Our assembly operators grip and squeeze hand tools all shift, and hand strain is our main cause of restricted work.
We want a powered grip assist glove for the right hand that adds to the wearer's own grip.

1. Quantity: 50 a year.
2. Fit: hand girth about 215 mm; forearm girth below the elbow 240 to 280 mm.
3. Help: each fingertip, with its finger straight, must carry 1.5 kg for as long as the grip lasts. The thumb must carry as much.
4. Speed: open hand to fist within 1 s.
5. Odd-shaped tools: a finger that touches first must not stop the others from closing.
6. Control: it helps only once the wearer begins to grip. With the power off, the wearer can open the hand unaided.
7. Safety: a stop that the free hand finds without looking, and a force limit that does not depend on software.
8. Mass: 780 g worn, without the battery.
9. Freedom: nothing rigid further than 230 mm behind the wrist, so that the elbow bends; the wrist stays free for 50 degrees each way.
10. Supply: our 18 V lithium-ion tool battery, carried on the belt. At most 110 W at 18 V.
11. Environment: indoors, 10 to 35 °C, dust and sweat. Nothing against the skin above 43 °C.
12. Service: our own workshop replaces wearing parts with hand tools.
13. Cost: aim for 4,500 euros a glove to make, with no more than 3,000 euros of tooling in all.
14. Maker: a small builder of wearable equipment with a sewing room, CNC machines, plastic printing and electronics assembly. Outside suppliers offer moulding, casting, sheet metal, gears, springs, coatings and circuit boards.

---

**What 1.5 kg at a fingertip costs in pull**

The ring finger is the hardest case: its pad lies about 81 mm from the knuckle. A cord along the palm side has a lever of about 17 mm there, so 14.7 N at the pad needs 14.7 × 81 / 17 = 70 N of cord pull. Guiding the cord to the hand loses about a quarter, so I need a little over 90 N per finger at the source. A full fist takes up an estimated 54 to 65 mm of cord at the fingers and 34 mm at the thumb.

**Where the drives can sit**

A drive of this force comes out 139 mm long. The back of the hand, from cuff to knuckles, offers 118 mm. Drives on the belt would relieve the arm, but another 180 degrees of bends at a friction of 0.1 would cost 27% of the pull. The forearm remains.

The motor lies beside the screw. In line, 79 mm of motor would follow 126 mm of screw and nose. Starting 30 mm behind the wrist, where the cord guides still need room to bend, that ends at 235 mm, past the 230 mm limit.

**Three drives for five digits**

One drive per digit gives the best control. But motor, screw and gears weigh 84 + 35 + 13 = 132 g, so two more drives add 264 g before their housings, and two more sets of the dearest bought parts. Mass and cost both decide for three: thumb, index with middle, ring with little. Each finger pair shares one cord that runs round a sliding hook. When one finger stops, the cord slides and its partner goes on.

**Keeping the pull out of the wrist**

Bare cords would pass about 15 mm in front of the wrist's axis. With 540 N from three drives they would bend it with 8 Nm. So each 1.2 mm cord runs in a steel coil conduit with a PTFE liner, and the conduits end in a bar across the palm.

The conduits turn through 147 to 226 degrees. At a friction of 0.1 they deliver about 61, 68, 70 and 69 N to the fingers and 128 N to the thumb. The conduits therefore press on the bar with 396 N in all, mostly toward the fingers. A woven stay under the leather takes that to the wrist strap, which needs an estimated 105 N round the wrist.

At peak that is 128 N. A 55 mm lap of hook and loop would hold about 160 N, but only 130 N if let out by 10 mm. The strap therefore laps 105 mm, from the front of the wrist over the thumb's side to its back, and holds about 305 N, or 276 N let out. It is sewn to the palm only, so that the cuff opens once the lap is peeled.

**The palm bar**

It lies 14 to 23 mm behind the knuckles, so the fingers fold clear of it. It is 6 mm thick, with five stepped bores, two of them leaning 17 and 55 degrees. A mould with slides for those would use up the tooling budget, so it is laser sintered in PA12, as are saddles, case and lid.

A bare 3 mm coil at the thumb's seat would press on 2.5 mm² with 156 N at peak, or 61 MPa, too much for printed nylon. A 3.8 mm brass end cap spreads it over 6.8 mm², or 23 MPa.

**Screw instead of winch**

A 10 mm drum would need 0.9 Nm for 180 N, and a reduction of about 70:1 in a gearhead small enough to wear. A 6 mm ball screw of 2 mm lead needs only 180 × 2 / 2π = 57 mNm. The 16 mm brushless motor gives 10.9 mNm/A. At its continuous 1.63 A, through 4.4:1 and 74% efficiency, that makes 180 N. At a 2 A limit it makes 220 N.

At 90 mm/s the screw turns at 2,700 rpm and the motor at about 12,000 rpm. A 1:1 pair of stock gears, module 0.5 with 36 teeth, folds the drive back. Their tooth force is 96 mNm / 9 mm = 11 N.

Two 625 bearings at the gear end take the thrust and a 683 steadies the nose. The cord's load only stretches the screw, so it cannot buckle it. The housing is turned from 7075 with a 14 mm bore and two broached rails that keep the hook from turning. Its 18 mm waist has about 95 mm² of section, so 220 N gives 2.3 MPa; machining sets the wall, not strength.

**The thumb's single cord**

A finger pair's two legs leave the hook 5.5 mm each side of the screw and balance when equally loaded. The thumb has one leg, which tilts the nut with 220 × 5.5 = 1.2 Nm. Its hook is therefore 43 mm long instead of 17, with a head that slides in the bore and takes the moment with about 26 N. The extra 26 mm also shortens the stroke from 64 to 38 mm, so the thumb isn't drawn far past its fist.

**Glove and sleeve**

Palm and finger fronts are leather for wear, with fabric over the tips; the backs are stretch fabric. These panels are cut flat, sewn and dressed on lasts, which needs no moulds. Guide bands hold each cord to its finger, and the cord ends in an eye over a printed saddle on the back of the digit.

The sleeve's liner closes with hook and loop over a tongue. The rear strap laps 65 mm and must keep 20, so a girth of 250 mm can go to 295. The outer shell has a changeable band between two zips.

**Sensing, power and cables**

Film force sensors in the five tips and the heel of the palm start the help. Their leads run in stitched sleeves, with waves under a back lining for the knuckles' movement. One 86 x 44 mm board sits in a case on the back of the forearm. Each motor driver's own comparator cuts at 2 A. A latching mushroom stop sits in the 4 mm supply cable and clips to the belt.

There is no brake. Friction helps to hold a grip, so an estimated 0.78 A keeps 180 N, and heating falls to (0.78 / 1.63)² = 23% of the motor's continuous value. Foam 4 mm thick separates motor and arm, and the rear gusset is vented.

**Assembly and service**

Each actuator is built complete and wrapped in its hook-and-loop pocket, whose floor is sewn to the liner. The glove is sewn round its bar and sensors. The tendons are laid round their hooks before the nose caps are fixed, then threaded through the finished glove, and their finger eyes are spliced last, with the hand open. To change one, open the zips, peel the pocket, take two screws from the nose cap and wind the hook out.

To change the glove, wind out all three hooks, lift the finger cords off theirs, cut the thumb's cord at its hook and pull the two sensor plugs. Conduits and nose caps leave with the glove. Its strap to the sleeve would hold it back if it were sewn down, so 27 mm of hook and loop, 15 mm wide, fix it to the liner. They bear about 39 N. The drives don't load this strap, since each conduit pushes back what its cord pulls.

**Check against the brief**

The rollers, shorter sleeve zip, total current limit, stronger palm bar and tool lanyard named below are not yet in the model that follows. They hold up its release, as do the costing, the open tests and the buyer's answer on mass.

- Fit: met for the forearm by the closure's sums, 230 to 295 mm. The glove is cut for a 215 mm hand.
- Fingertip load: missed at the worst place. With equal legs the ring finger gets 14.6 N, just under 1.5 kg. But the cord turns 360 degrees round the hook, so at a friction of 0.1 one leg can hold 1.9 times the other. The weaker finger then gets about 10 N. The cord must turn on rollers at the hook instead of sliding, with enough pull above 180 N to cover their drag. Their room round the screw has to be worked out, and may cost length and mass; whether the ring finger then gets its 14.7 N within the drive's 220 N is to be tested. The thumb's estimate is 25 N.
- Speed: met, 64 / 90 = 0.7 s.
- Odd shapes: met by the shared cords and separate drives, at the uneven force above.
- Starting with the wearer's grip, and opening without power: to be tested. Without a brake, a power cut also loosens the grip on a tool. A tool lanyard therefore comes with each glove, and the instructions allow a tool that could hurt when dropped only on a lanyard or balancer.
- Stop and force limit: met, both in hardware, by a 24 mm mushroom on the belt and comparators that cut each drive at 2 A, or about 220 N. The limit holds the pull of a drive, not its split between two fingers.
- Mass: missed. I estimate 860 g on hand and arm, and about 890 g with stop, fuse and plug. With 396 g in motors, screws and gears there is no cheap cut: would the buyer accept 890 g or slightly more?
- Length: met; the switch guard ends about 200 mm behind the wrist.
- Wrist freedom: just missed when bent back, else to be tested, since the conduits must give length from their bends. Bent back, the wrist strap's closure meets the sleeve's zip just short of the 50 degrees needed. The zip must begin a few millimetres further behind the wrist, so that only soft cloth lies there.
- Power: missed at peak. 3 × 2 A × 18 V plus about 1 W for logic is 109 W, but with losses on the board the supply is laid out for 6.2 A, or 112 W. The board must limit its total current to 110 / 18 = 6.1 A, and that has to be tested.
- Skin temperature, dust and sweat: to be tested. In a 35 °C room a motor that holds 180 N reaches an estimated 35 + 12 = 47 °C, so foam and liner must keep the skin at least 4 K cooler, and 17 K cooler when harder work brings a motor to its 60 °C limit. If they miss the first, the foam must grow thicker; if only the second, a lower limit will do.
- Service: to be tested. Tendons can be changed, but need splicing, as does the thumb's cord of a new glove. A worn glove comes off alone, with its conduits and nose caps, once the thumb's cord is cut and the strap to the sleeve is peeled.
- Cost: not costed. Three drives, stock gears, flat-cut cloth and printed plastics serve it. Parts and working hours at 50 a year have to be priced against the 4,500 euros, and lasts and broach against the 3,000 euros of tooling.

Two more weak spots remain. Uneven legs tilt a finger pair's nut, at peak with (143 - 77) N × 5.5 mm = 0.36 Nm, so it needs an endurance test. The palm bar's peak tension is estimated at 20 MPa, about what printed PA12 bears repeatedly. That leaves no margin, so the bar needs a thicker section or a stronger material, and then a fatigue test.

design.py (build123d, millimetres) builds the pieces and their assembly, and ends with product, the parts list, where each made piece names the folder of its shop programs. Its other words: bodies: what moves as one, the first standing still; joins: how the copies of a body hold; joints: a tree, each at 0 in the pose drawn; stops: copies that meet at the end of a range; couples: gears, screws, belts and cables; cables: drawn only; order: each copy with the way it comes from, and how far; show: about six seconds of the product at work; stands: false if it is held, hung or bolted down; mounted: what a wall, door or bench holds; slings: cloth or cord fast to two bodies; yearly: how many are made in a year; spec: the ratings, loads, sizes and flows of such a product; drives: what moves each axis; tools: tool points with their payload. Part 1 of 4:

FILE: design.py
"""A right-hand grip assist glove. Three ball screw actuators in a forearm sleeve pull tendons that close five digits."""

import functools
import math
from bisect import bisect
from itertools import accumulate
from typing import NamedTuple

from build123d import *


# ---- Pose. The hand's and the sleeve's frames lie at the wrist: +x toward the elbow, -y the palm side, +z the thumb side.
WRIST_HEIGHT = 210
HAND = Pos(0, 0, WRIST_HEIGHT) * Rot(0, 10, 0)
SLEEVE = Pos(2, 6, WRIST_HEIGHT) * Rot(0, 0, 8) * Rot(0, 16, 0)

# ---- Cloth
CLOTH = 1.0
FACING = 0.8  # bands and panels that are sewn on top of others
WEBBING = 1.2
LINING = 0.4
LEATHER, BLUE, BLACK, WHITE, CORD = "#1c1c1e leather", "#1e4fc8 fabric", "black fabric", "white fabric", "#eee4c8 fabric"
TRIM = 3  # a last runs this far past each cut edge
LAP_RISE = FACING + 0.05  # the end of a lapped strip lies so far above its start
GLOVE_ALLOWANCE, SLEEVE_ALLOWANCE = 6, 10  # panels are cut flat and so much larger all round; they are drawn as sewn, from seam line to seam line

# ---- Hand. A row is a section: x, bottom, top, depth in front, depth behind, fullness below and above (2 is an ellipse), flat in front and behind.
KNUCKLE_X, CUFF_X = -114, 4
KNUCKLE_FRONT, KNUCKLE_BACK, KNUCKLE_N = 15, 15, 2.8
PALM_FRONT, RIDGE_X, PALM_SLOPE = 20, -90, 12  # the palm stands out over the palm bar, and slopes from that ridge to the fingers
PALM = [
    (KNUCKLE_X, -41, 57, KNUCKLE_FRONT, KNUCKLE_BACK, KNUCKLE_N, KNUCKLE_N, 75, 75),
    (-104, -41, 55, 17, 19, 2.8, 2.8, 75, 56),
    (-94, -41, 54, 19.2, 20, 2.8, 2.8, 75, 40),
    (RIDGE_X, -40.8, 54, PALM_FRONT, 20.3, 2.8, 2.8, 75, 37),
    (-80, -40, 54, PALM_FRONT, 21, 2.8, 2.8, 74, 30),
    (-60, -41, 51, PALM_FRONT, 23, 2.6, 2.6, 66, 20),
    (-46, -39, 46, PALM_FRONT, 25, 2.5, 2.5, 54, 10),
    (-36, -36, 41, 20.5, 28, 2.4, 2.4, 34, 4),
    (-27, -33, 37, 21.5, 30, 2.4, 2.4, 6, 0),
    (-21, -32.5, 35.5, 22, 30, 2.4, 2.4, 0, 0),
    (CUFF_X, -36.5, 31.5, 22, 30, 2.4, 2.4, 0, 0),
]
# The ball of the thumb falls in one slope from the thumb's band to the cuff. Its rows lie along the thumb, with the web at the bottom.
THENAR = [
    (-7, -13.5, 13.1, 13.3, 13.3, 2, 2, 0, 0),
    (3.5, -13.5, 13.1, 13.3, 13.3, 2, 2, 0, 0),
    (7.5, -14, 16.3, 14, 13.8, 2, 2, 2, 0),
    (11, -16, 19, 14.8, 14.5, 2, 2, 5, 0),
    (15, -23, 21.7, 15.8, 15.5, 2, 2, 10, 0),
    (20, -27, 24.3, 17.5, 16.5, 2.1, 2, 16, 0),
    (28, -27, 27.3, 19.3, 18.5, 2.3, 2.1, 22, 0),
    (37, -26, 30, 19.3, 20, 2.3, 2.2, 24, 0),
    (46, -24, 33.5, 19, 21, 2.3, 2.3, 20, 0),
    (53, -22, 35.5, 18.5, 21, 2.3, 2.4, 16, 0),
    (64, -18, 35, 17, 20, 2.3, 2.4, 10, 0),
]
BALL_Z, THUMB_Z, THUMB_TOP = 48, 62, 78.5  # the ball swings from the first, the knuckle lies at the second, and the root ends under the band
WEB_X, WEB_END = -81, -96  # leather reinforces the web from this edge on; past the second x it lies on the hand
THUMB_STAY_WIDTH, THUMB_TUNNEL_X = 6, -73
# The blue gusset runs down the ridge of the ball, from under the band to the strap. Its front seam lies along this frame's -x, and its z looks outward.
GUSSET, GUSSET_LENGTH = Pos(-24, -13, 32) * Rot(0, 48.5, 0) * Rot(15.5, 0, 0), 60
EDGE_GUSSET = ((KNUCKLE_X, -7, -60), (-46, 8, -30))  # the blue panel along the edge of the hand
QUIRK = (KNUCKLE_FRONT + KNUCKLE_BACK - 2 * CLOTH, 4, 1)  # a strip across the crotch between two fingers
LINING_ROOM, LINING_BOX = 7.4, ((-95, -30, -37), (CUFF_X, 0, BALL_Z + 2))  # bar and conduits lie in this room between the palm and its padded lining
LEAD_ROOM, BACK_LINING_BOX = 2, ((-104, 0, -37), (CUFF_X, 40, BALL_Z + 2))  # and the sensors' leads in this one, under the back of the hand


class Digit(NamedTuple):
    x: float  # centre of the first guide band
    z: float
    splay: float
    roll: float
    foot: tuple  # its share of the knuckle line
    web: tuple  # x, bottom and top where it parts from its neighbours
    seam: float  # from the middle plane to the seams of its root
    first_d: float  # diameter under the first band
    second_d: float  # and under the second band and the saddle
    second: float  # distances from the first band
    saddle: float
    sensor: float
    tip: float
    pad_width: float
    pad_depth: float


DIGITS = {
    "Index": Digit(-135, 52, 17, -14, (31, 57), (-123, 32.5, 60.5), 7, 24, 24, 14, 24, 37, 55, 26, 21),
    "Middle": Digit(-142, 21.5, 10, -14, (6, 31), (-126, 6.5, 32.5), 6.5, 22, 24, 23, 34, 52, 70, 27, 21),
    "Ring": Digit(-135, -4.5, 0, -14, (-19, 6), (-124, -18, 6.5), 6.5, 22, 22, 25, 38, 58, 70, 23, 20),
    "Little": Digit(-130, -31.5, -14, 33, (-41, -19), (-120, -41, -19.5), 6, 20, 20, 12, 21, 37, 49, 19, 18),
    "Thumb": Digit(-72, 77, 71, 66, (), (), 0, 27, 24, 17, 22, 31.5, 49.5, 22, 21),
}
THUMB = Pos(DIGITS["Thumb"].x, 0, DIGITS["Thumb"].z) * Rot(0, DIGITS["Thumb"].splay, 0)  # in the hand's frame
THUMB_TIP = [(-32, -9.5, 11.5, 11.5, 9.2, 2.2, 2.2, 0, 0), (-29.5, -10.3, 11.7, 11.9, 10, 2.2, 2.2, 0, 0)]
FINGER_DOME, THUMB_DOME = (2.4, 2.4, 2.4), (1.8, 1.55, 2.4)  # fullness of a tip's end: at its sides, in front and behind. The thumb's pad slopes up to a point.
FINGERS = ("Index", "Middle", "Ring", "Little")
SECTIONS, SIDES = ("root", "middle", "tip"), ("front", "back", "upper wall", "lower wall")
BALL_SECTIONS = {"ball": (BALL_Z, THUMB_Z), "root": (THUMB_Z, THUMB_TOP)}  # these are cut from the hand's last, between two z
PANELS = [*[(name, section, side) for name in FINGERS for section in SECTIONS for side in SIDES],
          *[("Thumb", section, side) for section in BALL_SECTIONS for side in ("front", "back", "lower wall")],
          *[("Thumb", section, side) for section in SECTIONS[1:] for side in SIDES[:2]]]
FINGER_BENDS, THUMB_BENDS, WRIST_BEND = (90, 100), (50, 55, 80), 50  # knuckle and middle joint, and before them the thumb's base
KNUCKLE_XS, KNUCKLE_Y = {"Index": -109, "Middle": -114, "Ring": -112, "Little": -105}, 5  # the wearer's knuckles arch under the back of the hand
OUTER_WALLS, WALL_TAIL = {"Index": "upper wall", "Little": "lower wall"}, (3, 9)  # these run on, tucked inside the hand's edges, to their knuckles
THUMB_BASE, THUMB_KNUCKLE = (30.5, -5, 0), (16, 0, 0)  # the wearer's joints, along the thumb from its band
THUMB_SWING = 12  # the thumb's knuckle leans this far toward the fingers, so that its pad meets the index's
BAND_WIDTH, BAND_LAP = 7, 60  # the ends lap by so many degrees, on the back of the digit
BAND_SIZES = {20: "Small", 22: "Medium", 24: "Large", 27: "Thumb"}
THUMB_BAND_ARC = 276  # from one edge of the web's reinforcement round the thumb to the other
PAD_N = 2.6  # fullness of a fingertip
FRONT_SHARE = 0.75  # of a finger's width; the side walls take the rest
SADDLE_WIDTH, SADDLE_WALL, SADDLE_RIM, SADDLE_GROOVE, SADDLE_ARC = 8, 1.0, 2.0, 2.4, 190
SADDLE_HOLE, SADDLE_HOLE_X, SADDLE_HOLE_ANGLES = 1.1, 2.6, (-65, -45, 45, 65)  # for the needle
PORE_D, PORE_PITCH, PORE_ROWS = 0.6, 5, (-4.5, 0.5, -2, 3)  # the white side walls are cut from cloth that is bought perforated; its holes, along the finger and across it

# Pads on the palm: corners (x, z, radius), and the levels (inset, height) of their crowns
STRIP = [(-90.5, 47, 3), (-112.5, 44, 12), (-112, -34, 8), (-90.5, -32, 3)]
PATCH = [(-83.5, 44.5, 2), (-86.5, 4, 60), (-83, -32.5, 2), (-48.5, -29, 16), (-36.5, 8, 40), (-40.5, 30, 12)]
STRIP_TILT = Pos(RIDGE_X, -PALM_FRONT, 0) * Rot(0, 0, -PALM_SLOPE) * Pos(-RIDGE_X, PALM_FRONT, 0)
STRIP_CROWN = [(0, 0), (0.8, 1.2), (2.2, 2.2), (4.5, 3.0), (7.5, 3.4)]
PATCH_CROWN = [(0, 0), (0.8, 1.1), (2.2, 1.8), (5, 2.3), (10, 2.6)]
HEEL_SENSOR = (-69, -20)
THUMB_SENSOR = Pos(0, -8.4, 0.9) * Rot(0, 0, -8)  # it lies along the slope of the pad
SENSOR_D, SENSOR_THICK, SENSOR_TAIL, POCKET_D, POCKET_TAIL = 10.5, 0.2, (4, 3), 12.5, (11.5, 6)  # film with a 9.5 active spot
STITCH_D, THREAD_D, THREAD, STITCH_ROWS = 11, 0.5, "#7fa6e0 fabric", (1, 2)  # a pad is stitched along these levels of its crown
SEAM_THREAD, TIP_SEAMS, COVER_SEAM = "#4a4a50 fabric", (-6, 7), 2  # the tip cover's seams lie so far from the sensor, the blue cover's so far from its edge
HEEL_SEAM = [(-24.5, 28), (-25.5, 23), (-26, 17), (-28.5, 3), (-31.5, -12), (-35.5, -24.5)]
# The turned edge of the web's reinforcement: round the thumb (x along it, degrees from its front toward the web), down the ball (x, z), and on to the index finger
WEB_EDGE_D, WEB_ARCH = 1, [(-11.5, -20), (-11.5, 2), (-11, 24), (-9, 39), (-5, 45), (0, 46)]
WEB_EDGE = {"thumb first": [(-81.5, 69)], "thumb metacarpal": [(-81.5, 62), (-83.5, 57)], "hand": [(-87.5, 52.5), (-93, 50), (-100.5, 48.5), (-109, 49.5)]}
WEB_TAIL = [("hand", (-118, -14, 51)), ("index first", (-124, -12, 56)), ("index first", (-134.5, -11, 59)), ("index first", (-138, -8, 63.5))]
HEM, BAND_STITCH_ARC = 1.5, 90  # top stitching lies so far from an edge, and so many degrees each way from the front of a band
ZIGZAG_ARC, ZIGZAG_STEP, EYE_SEAMS = 60, 6, (-3, 4)  # a zigzag joins a band's two rows; a finger's tip cover is stitched so far before and behind the tendon's eye
THUMB_STITCHES, THUMB_ZIGZAG = range(-114, 43, 26), range(-24, 41, 4)
TACK_D, HEEL_TACKS = 2, [[(-23.5, 31), (-21, 27.5), (-19, 24)], [(-34, -28.5), (-30.5, -27), (-27.5, -25)]]  # bar tacks at the ends of the heel's seam

# Palm bar
# It lies in the crease of the palm, 14 to 23 behind the knuckles, so that the fingers fold clear of it and each tendon keeps its lever up to a fist.
BAR_X0, BAR_X1, BAR_X2, BAR_Z0, BAR_Z1, BAR_THICK = -91, -77, -70, -33.5, 47.5, 6
BAR_TAPER = (-18, -9)  # between these z it widens from X1, beside the heel's sensor, to X2
BRACE_X, BRACE_ZS = -61, (0, 30, 42)  # it widens again between the first two z, and braces the thumb's seat up to the third
BORE_LEAD = 10  # a counterbore begins so far behind its end cap, and leads the conduit through the brace
BAR_Y = CLOTH + LINING - PALM_FRONT
BAR_BACK = BAR_Y + BAR_THICK
# Bores: where the tendon leaves (x, z), how far the bore leans from the fingers toward the thumb, and its length
BAR_BORES = {
    "Index": (BAR_X0, 44, 17, 22),
    **{name: (BAR_X0, z, 0, BAR_X2 - BAR_X0) for name, z in (("Middle", 18), ("Ring", -5))},
    "Little": (BAR_X0, -29, 0, BAR_X1 - BAR_X0),
    "Thumb": (-65, 48, 55, 12),
}
THUMB_BOSS_WIDTH, BAR_ARM, BAR_ARM_SINK, BAR_EDGE = 8, (41, 49), 0.8, 0.9
# Stitches lie beside each seat, so that its thrust has a short way into the stay
SEWING_HOLE, SEWING_PITCH = 1.5, 5
SEWING_ROWS = {-24: 2, -19: 2, -10: 2, 0: 2, 12: 2, 24: 2, 33: 3}  # z: holes
WING_HOLES = [(-86, 38), (-81, 37), (-71, 30), (-66, 30), (-76, 45), (-71, 45), (-56.5, 46.5), (-52.5, 46.5), (-52.5, 43.5)]
TRUMPET_R, TRUMPET_ANGLE = 3, 50  # the mouth of a bore, into which its PTFE tube is flared
TRUMPET_DEPTH = TRUMPET_R * math.sin(math.radians(TRUMPET_ANGLE))
TENDON_D, EYE_D, TENDON_BORE, SPLICE_X = 1.2, 1.8, 1.6, 2
TUNNEL_D, EYELET_D = 1.8, 2  # a braided PTFE sleeve round the tendon from the bar on, and the stitched hole where it ends
CONDUIT_D, CONDUIT_SOCKET, CONDUIT_DEPTH, PTFE_D = 3, 3.1, 6, 2.1  # a steel coil round a PTFE tube
END_CAP_D, END_CAP_LENGTH, PRINT_PLAY = 3.8, 7, 0.3

# Wrist strap, in its own frame round the cuff
STRAP = Pos(-8, 0, -0.5) * Rot(0, 9, 0)
STRAP_WIDTH, STRAP_CLOSURE_WIDTH = 31, 30
STAY_BOX = ((-95, -30, -33.5), (CUFF_X, 0, 40))
STRAP_TAIL = (46, -43.5)  # the loose end (y, z) hangs flat from the closure, behind the wrist
# The conduits push the palm bar toward the fingers with 400 N at the rated pull, 490 at peak. The stay takes that to the strap, which then needs 105 N round the wrist.
CLOSURE_WIDTH, CLOSURE_THICK, CLOSURE_CORNERS = 25, 1.2, range(5, 14)  # 105 by 30 of hook and loop round these corners of the cuff bear 305 N, and 276 N if 10 are let out
# Hook and loop hold the anchor strap to the liner, so that a worn glove comes off alone. The strap's fold pays out as the wrist bends back
ANCHOR_CLOSURE = [(76, -12.2), (49, -13.8)]
ANCHOR_PATH = [(76, -13.4), (44, -15.3), (43, -26.5), (36, -26.5), (35, -14.7), (22, -15.5), (CUFF_X, -13.5), (-20, -13.5), (-44, BAR_BACK + FACING),
               (BAR_X0, BAR_BACK + FACING)]
ANCHOR_Z, ANCHOR_WIDTH = -9, 15
SHEATH_END, SHEATH_Z = 23, (-30, 4)

# ---- Sleeve: a liner on the arm, and a shell over the actuators and the case
MOUTH_X, REAR_X = 18, 193
SHELL = [
    (MOUTH_X, -44, 31, 43, 27, 2.4, 2.2, 0, 0),
    (28, -46, 31, 44, 28, 2.4, 2.2, 0, 0),
    (42, -53, 32, 49, 33, 2.6, 2.1, 0, 6),
    (58, -56.5, 33, 53, 44, 2.7, 2.0, 0, 22),
    (72, -60, 34, 55, 54, 2.7, 2.1, 0, 40),
    (86, -64.5, 36, 57, 58, 2.7, 2.1, 0, 48),
    (105, -67, 39, 59, 59, 2.8, 2.1, 0, 50),
    (128, -70, 42, 62, 60, 2.8, 2.0, 0, 50),
    (160, -71, 49, 65, 61, 2.8, 2.0, 0, 50),
    (177, -71, 51, 65, 61, 2.8, 2.0, 0, 50),
    (186, -67, 51, 60, 61, 2.6, 2.0, 0, 50),
    (REAR_X, -58, 50, 48, 61, 2.3, 2.0, 0, 50),
]
LINER = [
    (MOUTH_X, -34, 28.5, 24, 23, 2.1, 2.1, 0, 0),
    (58, -35, 30.3, 27, 27, 2.1, 2.0, 0, 0),
    (105, -36, 36, 30.5, 31.5, 2.1, 2.0, 0, 0),
    (128, -36.5, 39, 32, 34, 2.1, 2.0, 0, 0),
    (160, -37.5, 46, 34.5, 37, 2.1, 2.0, 0, 0),
    (REAR_X, -38.5, 47.5, 37, 40, 2.1, 2.0, 0, 0),
]
BINDING_WIDTH, ZIP_GAP = 10, 10
SIZING_WIDTH = 12  # the band between the sleeve's two zips is changed for a wider one to suit the arm
# Three straps draw the liner's halves together over a tongue. Their x, and the z at which they end in front
# The rear one laps by 65, so the girth there goes from 230 (the halves overlap) to 295 (20 still hold). Sleeves come in three sizes, as gloves do.
LINER_STRAPS, LINER_STRAP_ROOT = {"Front liner closure": (24, 12), "Liner closure": (72, 4), "Rear liner closure": (164, 1)}, 15
TONGUE_BOX = ((MOUTH_X, -6, 14), (REAR_X, 50, 60))
CASE_PANEL_X, WINDOW_ZS = 120, (-22, 23)  # behind this x the shell's back has a clear panel over the status lamps
VENT_D, VENT_ANGLES = 6, range(100, 233, 12)  # in the rear gusset, from the top over the front
COVER = Pos(28, -36, 0) * Rot(0, 0, 18)  # the blue cover's slanting edge lies along this frame's x
COVER_LENGTH, COVER_TOP = 151, -24
LABEL_SEAMS = [[(124, -8), (118, -16), (112, -24)], [(112, -24), (130, -32), (148, -35), (172, -30)]]  # (x, y) round the label's field, under the cover
# Zips: the rows that they lie on, on top (1) or underneath (-1), their y, the slope of the cloth there, and their ends
ZIPS = {"Sleeve": (SHELL, 1, 0, 0, MOUTH_X - 1, REAR_X), "Sizing": (SHELL, 1, -SIZING_WIDTH, 10, MOUTH_X, REAR_X), "Cuff": (PALM, -1, 0, 0, -45, CUFF_X)}
ZIP_TAPE, ZIP_CHAIN, ZIP_PITCH = (8, 0.5), (4.5, 1.8), 2.5
SLIDER, ZIP_PULL = (10, 8, 2.4), (17, 7, 1.4)

# ---- Actuator, three alike but for the thumb's hook. z runs along the screw from the housing's rear face to the nose; the motor lies toward +x, the arm toward -y
STROKE, THUMB_STROKE, SCREW_LEAD, GEARHEAD_RATIO = 64, 38, 2, 4.4
EDGE_BREAK = 0.3
VOLTS, PEAK_AMPS = 18, 2
RATED_PULL, PEAK_PULL, TENDON_SPEED = 180, 220, 90
MODULE, TEETH, BACKLASH = 0.5, 36, 0.04
CENTRES = MODULE * TEETH
GEAR_WIDTH, HUB_D, HUB_LENGTH, SHAFT_D, SHAFT_FLAT, GEAR_GAP = 2.5, 9, 4, 3, 1.2, 0.5
PLATE_WIDTH, PLATE_THICK, PLATE_CORNER, PLATE_BORE, PILOT_HEIGHT = 20, 4, 3, 12.5, 1
PILOT_D = 15.97
M2, M2_PITCH, M2_TAP, M2_CLEAR, M2_HEAD = 2, 0.4, 1.6, 2.2, 4.5
FLANGE_HOLES = [(x * 7.2, y * 7.2) for x in (-1, 1) for y in (-1, 1)]
MOTOR_D, MOTOR_PILOT, MOTOR_PCD, GEARHEAD_LENGTH, MOTOR_LENGTH, ENCODER_LENGTH = 16, 7, 13, 16, 56, 7
MOTOR_HOLES = [(CENTRES, y * MOTOR_PCD / 2) for y in (-1, 1)]
MOTOR_END = GEARHEAD_LENGTH + MOTOR_LENGTH + ENCODER_LENGTH
GEAR_Z = -PLATE_THICK - GEAR_GAP
SHAFT_END = GEAR_Z - GEAR_WIDTH - HUB_LENGTH
COVER_WALL, COVER_PLAY, COVER_CHAMFER, GEAR_ROOM = 1.2, 0.1, 0.8, 19.6
COVER_FLOOR = SHAFT_END - GEAR_GAP
THRUST_BEARING, NOSE_BEARING = (5, 16, 5, 8.5), (3, 7, 3, 4.3)  # 625 and 683: bore, outside, width, inner ring
NOSE_SEAT_D = NOSE_BEARING[1] + 0.02  # room for retaining compound
SPACER_D, SPACER_BORE, INNER_SPACER_D, INNER_SPACER_BORE, SPACER_THICK = 15.9, 10, 7.5, 5.1, 1
BUMPER_D, BUMPER_BORE, BUMPER_THICK = 13.5, 9.5, 1.5
BEARING_ZS = (PILOT_HEIGHT, PILOT_HEIGHT + THRUST_BEARING[2] + SPACER_THICK)
SPACER_ZS = [z + THRUST_BEARING[2] for z in BEARING_ZS]  # one between the outer rings, one behind the bumper
COLLAR_Z, SEAT_DEPTH = SPACER_ZS[1], SPACER_ZS[1] + SPACER_THICK
SCREW_D, COLLAR, THREAD_LEAD = 6, (8.4, 1.5), (4.3, 1)
NUT_D, NUT_LENGTH, NUT_THREAD, NUT_PITCH, NUT_NOSE = 13, 11, 10, 0.75, 6
NUT_Z = SEAT_DEPTH + BUMPER_THICK + STROKE
BORE_D, RAIL_WIDTH, RAIL_SPAN = 14, 3, 15.6
HOOK_D, HOOK_LENGTH, HOOK_BORE, HOOK_NECK, LUG_D, LUG_WIDTH, LUG_LENGTH, LUG_ROOT = 13.7, 17, 6.4, 12, 15.4, 2.9, 4, 1.2
HOOK_THREAD_DEPTH, HOOK_DRILL_DEPTH = 7.2, 8.4
HOOK_Z = NUT_Z + NUT_LENGTH
MAGNET, MAGNET_Z, MAGNET_ANGLE, MAGNET_PLAY, HALL_SWITCH = (3, 1), 14, 40, 0.1, (4, 1.5, 9)
MAGNET_FLOOR = HOOK_D / 2 - EDGE_BREAK - MAGNET[1]
# The thumb's single leg pulls beside the screw. Its hook has a long shank and a head that slides in the bore, which keeps the ball nut from tilting
THUMB_SHANK = STROKE - THUMB_STROKE
THUMB_HEAD_D, THUMB_HEAD_CHAMFER, SHANK_BORE, SHANK_BORE_DEPTH, SHANK_DRILL_POINT = 13.9, 0.6, 9, 32, 140
# A finger pair's two legs lie on a diameter, a quarter turn each way from the magnet, so that they pull the ball nut along its axis.
PORT_RADIUS, SLOT_RADIUS, SLOT_Z, GROOVE_D, GROOVE_WIDTH = 5.5, 3, 13.5, 9.6, 1.85
PORTS = [(PORT_RADIUS * math.cos(math.radians(MAGNET_ANGLE + turn)), PORT_RADIUS * math.sin(math.radians(MAGNET_ANGLE + turn))) for turn in (90, -90)]
SLOT_FLOOR, GROOVE_Z = PORT_RADIUS - TENDON_D / 2, SLOT_Z - SLOT_RADIUS + TENDON_BORE / 2
WRAP_RADIUS = SLOT_RADIUS - (TENDON_BORE - TENDON_D) / 2  # of the taut tendon
STOP_COLLAR = (8.8, 3)  # the hook stops on this collar of the nose cap, inside the tendon's legs; the room round it takes 80 of slack cord unpinched
NOSE_Z, SPIGOT_LENGTH, SPIGOT_D, NOSE_SCREW_Z, NOSE_TAP_DEPTH = HOOK_Z + HOOK_LENGTH, 8, 13.97, 5, 3.8
NOSE_D, NOSE_RIM, NOSE_CONE, NOSE_TIP_D, NOSE_RELIEF, PORT_MOUTH = 19, 3, 5, 7, (5, 0.6), 2
FERRULE_D, FERRULE_PLAY, FERRULE_LENGTH, FERRULE_BORE, FERRULE_Z = 5, 0.04, 10.5, 2.2, SPIGOT_LENGTH + 1
SKIRT_D, SKIRT_LENGTH = 4, 4.5  # the ferrule is crimped on its conduit here
SOCKET_FLOOR = NOSE_Z + FERRULE_Z + FERRULE_LENGTH - CONDUIT_DEPTH
USED_PORTS, SPARE_PORT, BLANK_LENGTH = [(0, 0), (1, 0), (1, 1), (2, 0), (2, 1)], 1, 6  # actuator and port; the thumb has one tendon, and a plug shuts its other port
HOUSING_LENGTH = NOSE_Z + SPIGOT_LENGTH
FLANGE_D, FLANGE_LENGTH, FLANGE_WIDTH, FLANGE_TAP_DEPTH = 26, 8, 19.8, 4.8
BARREL_D, WAIST_D, SWELL_D = 19.6, 18, 20
HOUSING_STEPS = [(BARREL_D, 13), (WAIST_D, 19), (WAIST_D, 100), (SWELL_D, 106), (SWELL_D, HOUSING_LENGTH)]
# Pockets and their straps are of back-to-back hook-and-loop tape, which doesn't stretch: each is drawn tight and pressed shut on its lap.
POCKET_SQUEEZE, POCKET_TUCK, POCKET_LENGTH, POCKET_Z, POCKET_STRAP_X, POCKET_STRAP_WIDTH = 0.1, 1, 50, 20, 10, 10
COVER_HALF = PLATE_WIDTH / 2 + COVER_PLAY + COVER_WALL
POCKET_FLOOR = -COVER_HALF - FACING
PAD, PAD_CORNER, PAD_Z = (21, 58, 4), 2, 47  # foam that keeps the motor's heat from the arm; its tubes sink into it
# On the sleeve: x of the housing's rear face, angle from the front downward, radius, slope and skew
ACTUATORS = {
    "thumb": (168.5, 12, 47.3, -3, -5.5),
    "index and middle": (175, 68.5, 51, -2.2, -0.5),
    "ring and little": (175.5, 123.5, 51.3, -2.8, 2.5),
}
PULLS = {"thumb": ("Thumb",), "index and middle": ("Index", "Middle"), "ring and little": ("Ring", "Little")}
STROKES = [THUMB_STROKE if name == "thumb" else STROKE for name in ACTUATORS]  # its long hook keeps the thumb from being drawn past its fist
NUT_ZS = [NUT_Z - STROKE + stroke for stroke in STROKES]
HALL_ZS = [HOOK_Z + MAGNET_Z - stroke for stroke in STROKES]

# ---- Control board and its case, on the back of the forearm
BOARD_LENGTH, BOARD_WIDTH, BOARD_THICK, BOARD_CORNER = 86, 44, 1.6, 2
BOARD_HOLES = [(x * (BOARD_LENGTH / 2 - 3), y * (BOARD_WIDTH / 2 - 3)) for x in (-1, 1) for y in (-1, 1)]
BOARD_HOLE_D = 2.4
DRIVER_PITCH = 24.5
BOARD_PROPS = [(0, 3 - BOARD_WIDTH / 2), *[spot for way in (-1, 1) for spot in ((way * DRIVER_PITCH / 2, BOARD_WIDTH / 2 - 3), (way * (BOARD_LENGTH / 2 - 3), 0))]]
LED_XS, LED_Y = [2 + 4 * k for k in range(6)], -19.5
# Sockets: kind, centre (x, y), and the way that the mouth faces (degrees from +x)
SOCKETS = {
    **{f"J{3 + k}": ("Motor", ((k - 1) * DRIVER_PITCH, 17.6), 90) for k in range(3)},
    "J6": ("Sensor", (-39.2, 6.5), 180),
    "J7": ("Sensor", (-39.2, -6.5), 180),
    "J1": ("Power", (37.8, 8.5), 0),
    "J2": ("Mode", (39.2, -10), 0),
}
SOCKET_SIZES = {"Motor": (22.5, 6, 2.2), "Sensor": (10.8, 4.2, 4.3), "Power": (9, 7, 2.2), "Mode": (7, 4.2, 4.3)}  # Pico-Lock and JST GH: width, depth, height
CASE = SLEEVE * Rot(1, 0, 0) * Pos(124, 35.8, 0) * Rot(0, 0, 5.5) * Rot(-90, 0, 0)  # z outward from the case's underside, under the board's centre
CASE_WALL, PANEL_WALL, CASE_PLAY, CASE_CORNER, BOARD_Z, CASE_HEIGHT, SWITCH_ROOM = 1.5, 3, 0.5, 3.5, 3, 11.5, 21
CASE_X0, CASE_X1, CASE_WIDTH = -BOARD_LENGTH / 2 - CASE_PLAY - CASE_WALL, BOARD_LENGTH / 2 + SWITCH_ROOM + PANEL_WALL, BOARD_WIDTH + 2 * (CASE_PLAY + CASE_WALL)
BOARD_TOP = BOARD_Z + BOARD_THICK
PLUG_Z = BOARD_TOP + SOCKET_SIZES["Motor"][2] / 2
POST_D, INSERT_D, INSERT_HOLE_DEPTH, LID_LIP, LIGHT_PIPE = 6, 3, 5.5, (1.2, 1.2, PRINT_PLAY), (2, 7)
LIGHT_HOLE = LIGHT_PIPE[0] + PRINT_PLAY
BAYS, BAY_LEDGE = ("Motor", "Sensor"), 0.3  # these plugs lie in the open, in bays of the case
PANEL_Z, INLET_Y, MODE_SWITCH_Y, SWITCH_HOLE, INLET_HOLE, PORT_D = 6.5, 14.5, -14.5, 6.3, 6, 17
GUARD = (16, 8, 2)  # a fin on the case and one on the lid shield the mode switch's lever
# The stop sits in the supply cable and clips to the belt, where the free hand finds it
STOP_BOX, STOP_CORNER, STOP_GLAND, STOP_CLIP, STOP_COLLAR_SIZE, MUSHROOM_D = (34, 26, 24), 4, (9, 7), (26, 1.5, 2.5), (21, 4), 24
CASE_POCKET_LENGTH, CASE_LAP, CASE_PATCH = 84, 30, (70, 38, 2)  # the patch of hook and loop under the case keeps it from sliding along its pocket
PLUG_WINDOW, LAMP_WINDOW = (73, 5), (26, 3.5)
PLUG_WALL, PLUG_IN, PLUG_OUT, PLUG_GRIP = 0.4, 3, 4, 0.04
SUPPLY_D, MOTOR_CABLE_D, WIRE_D, LEAD_D = 4, 4, 1.2, 0.5
FUSE_LENGTH, FUSE_LEAD, FLOOR_AXIS = 44, 20, 6
LEAD_PITCH, SENSOR_PITCH = 0.6, 1.25  # side by side, and in a plug
SENSOR_LANES = ("Thumb", "Index", "Middle", "Ring", "Little", "Heel")  # the leads at the back of the wrist, from the top


# ---- Lofted skins
def rim(row, count):
    """Evenly spaced points (x, y, z) round a row's section, from the top over the front."""
    x, z0, z1, front, back, low, high, flat_front, flat_back = row
    points = []
    for depth, flat, way in ((-front, flat_front, 1), (back, flat_back, -1)):
        fine = []
        for k in range(201):
            up, out = way * math.cos(k * math.pi / 200), math.sin(k * math.pi / 200) * (k < 200)
            power = 2 / (high if up > 0 else low)
            fine.append((depth * out**power, (z0 + z1) / 2 + math.copysign(flat / 2 + (z1 - z0 - flat) / 2 * abs(up) ** power, up)))
        run = [0, *accumulate(map(math.dist, fine, fine[1:]))]
        for k in range(count // 2):
            length = run[-1] * k / (count // 2)
            i = bisect(run, length) - 1
            share = (length - run[i]) / (run[i + 1] - run[i])
            points.append((x, *(a + (b - a) * share for a, b in zip(fine[i], fine[i + 1]))))
    return points


def even(rows, count):
    """Rows at even steps, on curves that pass through the given ones and never overshoot them."""
    steps = [math.hypot(b[0] - a[0], max(abs(v - u) for u, v in zip(a[1:5], b[1:5]))) for a, b in zip(rows, rows[1:])]
    rates = [[(v - u) / h for u, v in zip(a, b)] for a, b, h in zip(rows, rows[1:], steps)]
    slopes = [rates[0], *([2 * p * q / (p + q) if p * q > 0 else 0 for p, q in zip(a, b)] for a, b in zip(rates, rates[1:])), rates[-1]]
    out = []
    for i in range(count):
        s, k = i * sum(steps) / (count - 1), 0
        while k < len(steps) - 1 and s > steps[k]:
            s, k = s - steps[k], k + 1
        t, h = s / steps[k], steps[k]
        out.append(tuple((1 + 2 * t) * (1 - t) ** 2 * a + t * (1 - t) ** 2 * h * p + t * t * (3 - 2 * t) * b + t * t * (t - 1) * h * q
                         for a, b, p, q in zip(rows[k], rows[k + 1], slopes[k], slopes[k + 1])))
    return out


@functools.cache
def fine_rows(rows):
    return even(rows, 900)


def row_at(rows, x):
    return min(fine_rows(tuple(rows)), key=lambda row: abs(row[0] - x))


def reach(row, angle):
    """From the x axis to a row's outline, at this angle from the top toward the front."""
    _, z0, z1, front, back, low, high, flat_front, flat_back = row
    inner, outer = 0, 100
    while outer - inner > 0.001:
        r = (inner + outer) / 2
        y, z = -r * math.sin(math.radians(angle)), r * math.cos(math.radians(angle)) - (z0 + z1) / 2
        (depth, flat), n = ((front, flat_front) if y < 0 else (back, flat_back)), high if z > 0 else low
        inside = (abs(y) / depth) ** n + (max(abs(z) - flat / 2, 0) * 2 / (z1 - z0 - flat)) ** n < 1
        inner, outer = (r, outer) if inside else (inner, r)
    return inner


def front_depth(row, z):
    """How far a row's outline lies in front of the middle plane at height z."""
    _, z0, z1, front, _, low, high, flat, _ = row
    n = high if 2 * z > z0 + z1 else low
    return front * (1 - (max(abs(z - (z0 + z1) / 2) - flat / 2, 0) * 2 / (z1 - z0 - flat)) ** n) ** (1 / n)


def back_depth(row, z):
    return front_depth((*row[:3], row[4], row[3], *row[5:7], row[8], row[7]), z)


def edge_height(row, y, side):
    """The z of a row's outline at y, on top (side 1) or underneath (-1)."""
    _, z0, z1, front, back, low, high, flat_front, flat_back = row
    (depth, flat), n = ((front, flat_front) if y < 0 else (back, flat_back)), high if side > 0 else low
    return (z0 + z1) / 2 + side * (flat + (z1 - z0 - flat) * (1 - (abs(y) / depth) ** n) ** (1 / n)) / 2


def inset(rows, wall):
    """The rows of the surface that lies wall inside; a negative wall lies outside."""
    out = []
    for k, row in enumerate(rows):
        a, b = rows[max(k - 1, 0)], rows[min(k + 1, len(rows) - 1)]
        out.append((row[0], *(row[i] + way * wall * math.hypot(1, (b[i] - a[i]) / (b[0] - a[0])) for i, way in ((1, 1), (2, -1), (3, -1), (4, -1))), *row[5:]))
    return out


def dome_rows(row, depth, fullness):
    """The rows that close the end at row over this depth."""
    x, z0, z1, front, back, *form = row
    middle, half, rows = (z0 + z1) / 2, (z1 - z0) / 2, []
    for f in (0.1, 0.25, 0.4, 0.55, 0.7, 0.82, 0.92, 0.98):
        out = (1 - f ** fullness[0]) ** (1 / fullness[0])
        depths = [size * (1 - out**n) ** (1 / n) for size, n in zip((front, back), fullness[1:])]
        rows.append((x - depth * out, middle - half * f, middle + half * f, *depths, *form))
    return rows


@functools.cache
def skin(rows, wall=0.0, dome=0.0, sections=20, count=28, fullness=FINGER_DOME):
    """A smooth solid through rows, wall inside their surface. It runs past its open ends; a dome of that depth closes the first end."""
    past = TRIM + wall

    def beyond(end, near, way):
        return (end[0] + way * past, *(v + (v - u) * past / abs(end[0] - near[0]) for u, v in zip(near[1:5], end[1:5])), *end[5:])

    rows = inset(even(rows, 3 * sections), wall)
    start = dome_rows(rows[0], dome - wall, fullness) if dome else [beyond(rows[0], rows[1], -1)]
    rows = even([*start, *rows, beyond(rows[-1], rows[-2], 1)], sections)
    rims = [rim(row, count) for row in rows]
    return Solid.make_loft([Wire([Edge.make_spline(r[-count // 4 :] + r[: -count // 4], periodic=True, parameters=list(range(count + 1)))]) for r in rims])


def round_row(x, width, depth, n=2.0, z=0.0):
    return (x, z - width / 2, z + width / 2, depth / 2, depth / 2, n, n, 0, 0)


def trimmed(shell, low, high):
    """The panel that is left of a shell between the corners low and high."""
    with BuildPart() as panel:
        add(shell)
        with Locations(low):
            Box(*(b - a for a, b in zip(low, high)), align=Align.MIN, mode=Mode.INTERSECT)
    return panel.part


# ---- Glove
FAR = 300


def digit_frame(name):
    """-x runs from the first band to the tip, and the pad looks toward -y."""
    d = DIGITS[name]
    return HAND * Pos(d.x, 0, d.z) * Rot(0, d.splay, 0) * Rot(d.roll, 0, 0)


def square_frame(name):
    """The digit's frame without the twist of its cloth: it bends toward -y, where its tendon runs."""
    return digit_frame(name) * Rot(-twist(name), 0, 0)


def twist(name):
    return DIGITS[name].roll if name in FINGERS else 0


def eyelet_place(name):
    """In the digit's frame, looking out of the cloth where the tendon leaves it."""
    d = DIGITS[name]
    return Rot(-twist(name), 0, 0) * Pos(SPLICE_X - d.saddle, -d.second_d / 2, 0) * Rot(90, 0, 0)


def on_ball(name, section):
    return name == "Thumb" and section in BALL_SECTIONS


def panel_frame(name, section):
    return digit_frame(name) if section in SECTIONS[1:] else HAND


def mitre(name):
    """How far past the first band's centre the middle panels begin. The thumb's lap over its root, flush with the band."""
    d = DIGITS[name]
    return min(d.first_d * 0.42 * abs(math.tan(math.radians(d.splay))), BAND_WIDTH / 2 - 0.6) if name in FINGERS else BAND_WIDTH / 2


def digit_rows(name, section):
    d = DIGITS[name]
    half = BAND_WIDTH / 2
    if section == "root":
        x, z = d.x, d.z
        rise, width = math.tan(math.radians(d.splay)), d.first_d / math.cos(math.radians(d.splay))
        rows = [round_row(x + s, width, d.first_d, z=z - s * rise) for s in (-half - 0.35 * d.first_d * abs(rise), 0, half)]
        low, high = (KNUCKLE_N if name == outer else 5 for outer in ("Little", "Index"))
        swell = (d.web[0] - x - half) / (KNUCKLE_X - x - half)
        depth = d.first_d / 2 + (KNUCKLE_FRONT - d.first_d / 2) * swell
        rows += [(*d.web, depth, depth, min(low, 3.6), min(high, 3.6), 0, 0), (KNUCKLE_X, *d.foot, KNUCKLE_FRONT, KNUCKLE_BACK, low, high, 0, 0)]
        for past in WALL_TAIL * (name in OUTER_WALLS):
            x, z0, z1 = row_at(PALM, KNUCKLE_X + past)[:3]
            rows.append((x, max(d.foot[0], z0 + CLOTH), min(d.foot[1], z1 - CLOTH), *rows[-1][3:]))
        return tuple(rows)
    if (name, section) == ("Thumb", "middle"):
        lap = d.first_d + 2 * CLOTH
        return tuple(round_row(x, size, size) for x, size in ((-d.second, d.second_d), (1.5 - d.second, d.second_d + 1), (-BAND_WIDTH, lap), (-half, lap)))
    if section == "middle":
        mean, free = (d.first_d + d.second_d) / 2, d.second - BAND_WIDTH
        puff = free / 11
        wrinkles = [(0.75, puff), (0.5, 0.3 * puff), (0.25, puff)] if free > 12 else [(0.5, puff)]
        between = [round_row(-half - free * share, mean + more, mean + more, 2.2) for share, more in wrinkles]
        return (round_row(-d.second, d.second_d, d.second_d), round_row(half - d.second, d.second_d, d.second_d), *between,
                round_row(-half, d.first_d, d.first_d), round_row(0, d.first_d, d.first_d))
    pad = [round_row(tip_dome(name) - d.tip, d.pad_width - 1.5, d.pad_depth - 0.5, PAD_N), round_row(2 - d.sensor, d.pad_width, d.pad_depth, PAD_N)]
    return (*(pad if name in FINGERS else THUMB_TIP), round_row(-d.saddle - SADDLE_WIDTH / 2, d.second_d, d.second_d), round_row(-d.second, d.second_d, d.second_d))


def tip_dome(name):
    d = DIGITS[name]
    return min(d.tip - d.sensor - 3, 14) if name in FINGERS else d.tip + THUMB_TIP[0][0]


def tip_fullness(name):
    return FINGER_DOME if name in FINGERS else THUMB_DOME


def tip_row(name, x):
    rows = digit_rows(name, "tip")
    return row_at((*dome_rows(rows[0], tip_dome(name), tip_fullness(name)), *rows), x)


def digit_last(name, section, wall=CLOTH):
    sections = 24 if section == "tip" or (section == "root" and name in OUTER_WALLS) else 14
    return skin(digit_rows(name, section), wall, tip_dome(name) * (section == "tip"), sections, fullness=tip_fullness(name))


@functools.cache
def digit_shell(name, section):
    return digit_last(name, section, 0) - digit_last(name, section)


def panel_finish(name, section, side):
    if side == "back":
        return BLUE
    if side == "front":
        return "#202022 fabric" if section == "tip" else LEATHER
    return LEATHER if (name, side) in (("Index", "upper wall"), ("Little", "lower wall"), ("Thumb", "lower wall")) else WHITE


def pore_places(name, section, side):
    """The pin holes of a white wall, looking out of it from the digit's envelope."""
    d = DIGITS[name]
    if section == "root" or panel_finish(name, section, side) != WHITE:
        return []
    xs = range(BAND_WIDTH, d.second - 4, PORE_PITCH) if section == "middle" else range(d.saddle + 6, d.tip - 8, PORE_PITCH)
    return [Pos(-x, PORE_ROWS[k % len(PORE_ROWS)], 0) * Rot(180 * (side == "lower wall"), 0, 0) * Pos(0, 0, d.pad_width / 2 + CLOTH) for k, x in enumerate(xs)]


def make_digit_panel(name, section, side):
    """A stretch of one of a digit's panels. Each panel is cut in one strip, without cross seams, but is drawn parted at each link that moves"""
    d = DIGITS[name]
    if on_ball(name, section):
        (z0, z1), (x0, x1) = BALL_SECTIONS[section], (WEB_END, WEB_X) if side == "lower wall" else (WEB_X, FAR)
        return trimmed(hand_shell(), (x0, 0 if side == "back" else -FAR, z0), (x1, 0 if side == "front" else FAR, z1))
    if section == "root":
        seam, rise = d.seam, math.tan(math.radians(d.splay))
        start = d.x + {"upper wall": 0.45, "lower wall": -0.45}.get(side, 0) * d.first_d * rise
        end = digit_rows(name, section)[-1]
        middle = (d.z + (end[1] + end[2]) / 2) / 2
        y0, y1, z0, z1 = {"front": (-FAR, -seam, -FAR, FAR), "back": (seam, FAR, -FAR, FAR), "upper wall": (-seam, seam, middle, FAR),
                          "lower wall": (-seam, seam, -FAR, middle)}[side]
        return trimmed(digit_shell(name, section), (start, y0, z0), (end[0] if OUTER_WALLS.get(name, side) == side else KNUCKLE_X, y1, z1))
    seam = FAR if name == "Thumb" else FRONT_SHARE * d.second_d / 2
    x0, x1 = (-d.second, -mitre(name)) if section == "middle" else (-FAR, -d.second)
    y0, y1, z0, z1 = {"front": (-FAR, 0, -seam, seam), "back": (0, FAR, -seam, seam), "upper wall": (-FAR, FAR, seam, FAR),
                      "lower wall": (-FAR, FAR, -FAR, -seam)}[side]
    with BuildPart() as panel:
        add(trimmed(digit_shell(name, section), (x0, y0, z0), (x1, y1, z1)))
        if (section, side) == ("tip", "front"):
            with Locations(eyelet_place(name) * Pos(0, 0, CLOTH)):
                Hole(EYELET_D / 2, 4 * CLOTH)
        for place in pore_places(name, section, side):
            with Locations(place):
                Hole(PORE_D / 2, d.pad_width)
    return panel.part

@functools.cache
def hand_last(wall=CLOTH):
    return skin(tuple(PALM), wall, 0, 22, 56) + THUMB * skin(tuple(THENAR), wall, 0, 24, 36)


@functools.cache
def hand_shell():
    return hand_last(0) - hand_last()


def make_palm():
    return trimmed(hand_shell(), (KNUCKLE_X, -FAR, -FAR), (CUFF_X, 0, BALL_Z))


def make_hand_back():
    return trimmed(hand_shell(), (KNUCKLE_X, 0, -FAR), (CUFF_X, FAR, BALL_Z))


def make_web_reinforcement():
    """Its stretch on the edge of the hand. It runs on up the thumb as the lower wall"""
    return trimmed(hand_shell(), (KNUCKLE_X, -FAR, BALL_Z), (WEB_END, FAR, FAR))


def hand_depth(x, z, depth=front_depth):
    """How far the hand's last lies in front of the middle plane, or behind it."""
    on_thumb = (THUMB.inverse() * Pos(x, 0, z)).position
    rows = [(row_at(PALM, x), z)] + [(row_at(THENAR, on_thumb.X), on_thumb.Z)] * (on_thumb.X < THENAR[-1][0])
    return max(depth(row, at) for row, at in rows if row[1] < at < row[2])


@functools.cache
def lining_last(wall=2 * CLOTH):
    palm, thenar = (tuple((*row[:3], row[3] - LINING_ROOM, row[4] - LEAD_ROOM, *row[5:]) for row in rows) for rows in (PALM, THENAR))
    return skin(palm, wall, 0, 22, 56) + THUMB * skin(thenar, wall, 0, 24, 36)


def make_palm_lining():
    """Spacer fabric that keeps bar and conduits off the skin, from the knuckles to the cuff"""
    return trimmed(lining_last(CLOTH) - lining_last(), *LINING_BOX)


def make_back_lining():
    """Keeps the wearer's fingers from the sensors' leads"""
    return trimmed(lining_last(CLOTH) - lining_last(CLOTH + LINING), *BACK_LINING_BOX)


def make_palm_stay():
    """Woven interlining that doesn't stretch, under the leather. The palm bar is sewn to its front end and the wrist strap through its rear"""
    return trimmed(hand_last() - hand_last(CLOTH + LINING), *STAY_BOX)


def make_thumb_stay(side):
    """Half of a ring of woven tape inside the ball. It holds the tendon's tunnel to the thumb's metacarpal, so that the pull opposes the thumb"""
    y0, y1 = (-FAR, 0) if side == "front" else (0, FAR)
    return trimmed(hand_last() - hand_last(CLOTH + LINING), (-FAR, y0, THUMB_Z - THUMB_STAY_WIDTH / 2), (FAR, y1, THUMB_Z + THUMB_STAY_WIDTH / 2))


def make_thumb_gusset():
    return trimmed(GUSSET.inverse() * (hand_last(-LINING) - hand_last(0)), (-GUSSET_LENGTH, -FAR, 0), (0, FAR, FAR))


def make_edge_gusset():
    return trimmed(hand_last(-FACING), *EDGE_GUSSET) - hand_last(0)


def make_quirk():
    with BuildPart() as quirk:
        with BuildSketch():
            RectangleRounded(*QUIRK)
        extrude(amount=CLOTH)
    return quirk.part


def make_band(diameter):
    """A guide band of webbing, once round a digit from +x; its ends are lapped and bar tacked."""
    with BuildPart() as band:
        with BuildSketch():
            with BuildLine():
                ends = []
                for radius in (diameter / 2, diameter / 2 + FACING):
                    start = CenterArc((0, 0), radius, 0, 180)
                    CenterArc((LAP_RISE / 2, 0), radius + LAP_RISE / 2, 180, 180)
                    lap = CenterArc((0, 0), radius + LAP_RISE, 0, BAND_LAP)
                    ends.append((start @ 0, lap @ 1))
                for inner, outer in zip(*ends):
                    Line(inner, outer)
            make_face()
        extrude(amount=BAND_WIDTH / 2, both=True)
    return band.part


def make_thumb_band():
    """Lies flat on the thumb, from +x on. Its ends are bar tacked to the web's reinforcement, which closes the ring over the tendon."""
    radius = DIGITS["Thumb"].first_d / 2
    with BuildPart() as band:
        with BuildSketch(Plane.XZ):
            with Locations((radius + FACING / 2, 0)):
                Rectangle(FACING, BAND_WIDTH)
        revolve(axis=Axis.Z, revolution_arc=THUMB_BAND_ARC)
    return band.part


def make_saddle(diameter):
    """Spreads the pull of the tendon's eye over the back of a digit."""
    with BuildPart() as saddle:
        with BuildSketch(Plane.XY.rotated((-SADDLE_ARC / 2, 0, 0))) as section:
            with Locations((0, diameter / 2)):
                Rectangle(SADDLE_WIDTH, SADDLE_RIM, align=(Align.CENTER, Align.MIN))
            chamfer(section.vertices().group_by(Axis.Y)[-1], 1.6, SADDLE_RIM - SADDLE_WALL)
            with Locations((0, diameter / 2 + SADDLE_WALL + SADDLE_GROOVE / 2)):
                Circle(SADDLE_GROOVE / 2, mode=Mode.SUBTRACT)
        revolve(axis=Axis.X, revolution_arc=SADDLE_ARC)
        with Locations(*[Rot(angle - 90, 0, 0) * Pos(x, 0, diameter / 2 + SADDLE_RIM) for angle in SADDLE_HOLE_ANGLES
                         for x in (-SADDLE_HOLE_X, SADDLE_HOLE_X)]):
            Hole(SADDLE_HOLE / 2, 2 * SADDLE_RIM)
    return saddle.part


def rounded_outline(corners):
    """A face with these corners (u, v, radius)."""
    with BuildSketch() as sketch:
        Polygon(*[c[:2] for c in corners], align=None)
        for u, v, radius in corners:
            fillet(sketch.vertices().sort_by_distance((u, v, 0))[0], radius)
    return sketch.sketch.face()


@functools.cache
def pad_line(corners, inside, height, count=64):
    """Points round a palm pad, so far inside its edge and so high above the palm."""
    edge = rounded_outline(corners).outer_wire()
    box = edge.bounding_box()
    centre, size = box.center(), box.size
    spots = [edge.position_at(k / count) - centre for k in range(count)]
    return [(centre.X + p.X * (1 - 2 * inside / size.X), -PALM_FRONT - height, centre.Y + p.Y * (1 - 2 * inside / size.Y)) for p in spots]


def pad_form(corners, crown, wall=0.0):
    levels = [(wall - 0.4, -1.5 - wall)] + [(inside + wall * share, height - wall * math.sqrt(1 - share**2))
                                            for (inside, height), share in zip(crown, (0.9, 0.7, 0.4, 0.2, 0))]
    levels = [row[:2] for row in even(levels, 12)]
    return Solid.make_loft([Wire([Edge.make_spline(pad_line(tuple(corners), *level), periodic=True, parameters=list(range(65)))]) for level in levels])


def make_palm_strip():
    return trimmed(pad_form(STRIP, STRIP_CROWN) - pad_form(STRIP, STRIP_CROWN, CLOTH), (-FAR, -FAR, -FAR), (FAR, -PALM_FRONT, FAR))


def make_heel_patch():
    return trimmed(pad_form(PATCH, PATCH_CROWN) - pad_form(PATCH, PATCH_CROWN, CLOTH), (-FAR, -FAR, -FAR), (FAR, -PALM_FRONT, FAR))


def folds(path, thickness):
    """For a strap whose right face follows the corners (x, y) or (x, y, radius) of path: (turn to the left in degrees, that face's radius, length that the bend takes from each side) at each corner."""
    out = []
    for a, b, c in zip(path, path[1:], path[2:]):
        turn = (math.atan2(c[1] - b[1], c[0] - b[0]) - math.atan2(b[1] - a[1], b[0] - a[0]) + math.pi) % (2 * math.pi) - math.pi
        room = (min(math.dist(a[:2], b[:2]), math.dist(b[:2], c[:2])) - 1.3 * thickness) / 2
        radius = b[2] if b[2:] else min(math.floor(2 * room / math.tan(abs(turn) / 2)) / 2, 60)
        out.append((math.degrees(turn), radius, radius * math.tan(abs(turn) / 2)))
    return out


def strap(path, thickness, width):
    """Webbing along path (x, y), lying to the left of it, from z = 0 to width."""
    bends, path = folds(path, thickness), [Vector(p[:2]) for p in path]
    ways = [(b - a).normalized() for a, b in zip(path, path[1:])]
    lefts = [Vector(-w.Y, w.X) for w in ways]
    with BuildPart() as webbing:
        with BuildSketch():
            with BuildLine():
                for side in (0, thickness):
                    here = path[0] + lefts[0] * side
                    for k, (_, _, back) in enumerate(bends):
                        start, end = path[k + 1] - ways[k] * back + lefts[k] * side, path[k + 1] + ways[k + 1] * back + lefts[k + 1] * side
                        if (start - here).length > 0.001:
                            Line(here, start)
                        TangentArc(start, end, tangent=ways[k])
                        here = end
                    Line(here, path[-1] + lefts[-1] * side)
                for k in (0, -1):
                    Line(path[k], path[k] + lefts[k] * thickness)
            make_face()
        extrude(amount=width, dir=(0, 0, 1))
    return webbing.part


def girdle(row, count):
    """The corners (y, z), clockwise from the bottom, of a strap that touches the row's section between them."""
    fine = [p[1:] for p in rim(row, 2 * count)][::-1]
    fine = fine[count - 1 :] + fine[: count - 1]
    corners = []
    for k in range(1, 2 * count, 2):
        before, here, after = fine[k - 1], fine[k], fine[(k + 1) % (2 * count)]
        corners.append(tuple(round(h + (h - (a + b) / 2) * 0.9, 1) for a, h, b in zip(before, here, after)))
    return corners


def cuff_corners(lift=0.0):
    """Round the cuff, so far off it."""
    _, z0, z1, front, back, *form = PALM[-1]
    half = (z1 - z0) / 2 * math.cos(math.radians(STRAP.orientation.Y)) + lift
    return girdle((0, -half, half, front + lift, back + lift, *form), 16)


def closure_corners(lift):
    """From the front of the wrist over the thumb's side to its back, where both ends of the strap lie loose of the cuff."""
    return [cuff_corners(lift)[k] for k in CLOSURE_CORNERS]


def wrist_strap_path():
    """From under the closure once round the cuff, riding over its zip, then over the closure to the loose end."""
    lift, first = WEBBING + CLOSURE_THICK, CLOSURE_CORNERS[0]
    once = [cuff_corners(ZIP_CHAIN[1] * (k in (-1, 0)))[k] for k in range(first - len(cuff_corners()), first - 1)]
    return [*once, cuff_corners(lift / 2)[first - 1], *closure_corners(lift), STRAP_TAIL]


def make_wrist_strap():
    return strap(wrist_strap_path(), WEBBING, STRAP_WIDTH)


def make_closure():
    return strap(closure_corners(WEBBING), CLOSURE_THICK, STRAP_CLOSURE_WIDTH)


def make_anchor_strap():
    """Keeps glove and sleeve together, under the conduits"""
    return strap(ANCHOR_PATH, FACING, ANCHOR_WIDTH)


def make_anchor_closure():
    """Hook and loop between the anchor strap and the liner"""
    return strap(ANCHOR_CLOSURE, CLOSURE_THICK, ANCHOR_WIDTH)


def sheath_path():
    cuff, (z0, z1) = PALM[-1], SHEATH_Z
    return [(round(CLOTH - front_depth(cuff, z), 1), z) for z in (z0 + (z1 - z0) * k / 4 for k in range(5))]


def make_conduit_sheath():
    return strap(sheath_path(), CLOTH, SHEATH_END - CUFF_X)


def bore_plane(name):
    """At the rear end of a digit's bore in the palm bar, where the conduit enters, z the way that the tendon runs on."""
    x, z, lean, length = BAR_BORES[name]
    ahead = Vector(-math.cos(math.radians(lean)), 0, math.sin(math.radians(lean)))
    return Plane(Vector(x, BAR_Y + BAR_THICK / 2 + BAR_ARM_SINK * (name == "Thumb"), z) - ahead * length, x_dir=(0, 1, 0), z_dir=ahead)


def bore_boss(name, length, width):
    """Adds a block round the mouth of a bore to the sketch being built."""
    centre = bore_plane(name).offset(length / 2).origin
    with Locations((centre.X, centre.Z)):
        RectangleRounded(length, width, 2, rotation=-BAR_BORES[name][2])


def make_trumpet(bore):
    """What is cut from the mouth of a bore, from its throat at z = 0 on."""
    with BuildPart() as trumpet:
        with BuildSketch(Plane.XZ):
            with BuildLine():
                flare = JernArc((bore / 2, 0), (0, 1), TRUMPET_R, -TRUMPET_ANGLE)
                lip = flare @ 1
                Polyline(lip, (lip.X, 2 * TRUMPET_DEPTH), (0, 2 * TRUMPET_DEPTH), (0, 0), flare @ 0)
            make_face()
        revolve(axis=Axis.Z)
    return trumpet.part


def make_palm_bar():
    """The five conduits end in its stepped bores. A braced arm carries the thumb's, and runs on past it as an ear that is sewn down"""
    bore, (z0, z1), ear = PTFE_D + PRINT_PLAY, BAR_ARM, WING_HOLES[-1][0] + SEWING_PITCH / 2
    trumpet = make_trumpet(bore)
    with BuildPart() as arm:
        with BuildSketch(Plane.XZ.offset(-BAR_Y - BAR_ARM_SINK)):
            with Locations(((BAR_X1 - SEWING_PITCH + ear) / 2, (z0 + z1) / 2)):
                RectangleRounded(ear - BAR_X1 + SEWING_PITCH, z1 - z0, 3)
            bore_boss("Thumb", BAR_BORES["Thumb"][3], THUMB_BOSS_WIDTH)
        extrude(amount=-BAR_THICK)
        fillet(arm.edges().group_by(Axis.Y)[-1], BAR_EDGE)
    with BuildPart() as bar:
        with BuildSketch(Plane.XZ.offset(-BAR_Y)):
            add(rounded_outline([(BAR_X0, BAR_Z0, 1.5), (BAR_X1, BAR_Z0, 1.5), (BAR_X1, BAR_TAPER[0], 6), (BAR_X2, BAR_TAPER[1], 6),
                                 (BAR_X2, BRACE_ZS[0], 20), (BRACE_X, BRACE_ZS[1], 20), (BRACE_X, BRACE_ZS[2], 1.5), (BAR_X2, BAR_Z1, 1.5), (BAR_X0, BAR_Z1, 1.5)]))
        extrude(amount=-BAR_THICK)
        fillet(bar.edges().filter_by(Axis.Y, reverse=True), BAR_EDGE)
        add(arm.part)
        for name, (*_, length) in BAR_BORES.items():
            with Locations(bore_plane(name).offset(-BORE_LEAD).reverse()):
                CounterBoreHole(bore / 2, (END_CAP_D + PRINT_PLAY) / 2, END_CAP_LENGTH + BORE_LEAD, length + BORE_LEAD)
            with Locations(bore_plane(name).offset(length - TRUMPET_DEPTH)):
                add(trumpet, mode=Mode.SUBTRACT)
        with BuildSketch(Plane.XZ.offset(-BAR_Y)):
            with Locations(*[(BAR_X0 + SEWING_PITCH * (k + 1), z) for z, count in SEWING_ROWS.items() for k in range(count)], *WING_HOLES):
                Circle(SEWING_HOLE / 2)
        extrude(amount=-BAR_THICK - BAR_ARM_SINK, mode=Mode.SUBTRACT)
    return bar.part


def make_force_sensor():
    with BuildPart() as film:
        with BuildSketch():
            Circle(SENSOR_D / 2)
            Rectangle(SENSOR_D / 2 + SENSOR_TAIL[0], SENSOR_TAIL[1], align=(Align.MIN, Align.CENTER))
        extrude(amount=SENSOR_THICK)
    return film.part


def make_sensor_pocket():
    """Coated cloth over film, tail and solder joints. These are potted against sweat, and the pocket's seam grips the leads."""
    with BuildPart() as patch:
        with BuildSketch() as outline:
            Circle(POCKET_D / 2)
            Rectangle(*POCKET_TAIL, align=(Align.MIN, Align.CENTER))
            fillet(outline.vertices().filter_by(lambda v: abs(v.Y) > 1), 1.5)
        extrude(amount=-LINING)
    return patch.part


def sensor_frame(name):
    """On the pocket behind a stitched ring, +z toward the outside."""
    if name == "Heel":
        return HAND * Pos(HEEL_SENSOR[0], BAR_Y + SENSOR_THICK, HEEL_SENSOR[1]) * Rot(90, 0, 0)
    d = DIGITS[name]
    if name == "Thumb":
        return digit_frame(name) * Pos(-d.sensor, 0, 0) * THUMB_SENSOR * Rot(90, 0, 0)
    row = row_at(inset(even(digit_rows(name, "tip"), 40), CLOTH), -d.sensor)
    return digit_frame(name) * Pos(-d.sensor, -round(front_depth(row, POCKET_D / 2), 1), 0) * Rot(90, 0, 0)


# ---- Sleeve
def shell_last(wall=CLOTH):
    return skin(tuple(SHELL), wall, 0, 30, 48)


def liner_last(wall=CLOTH):
    return skin(tuple(LINER), wall, 0, 10, 36)
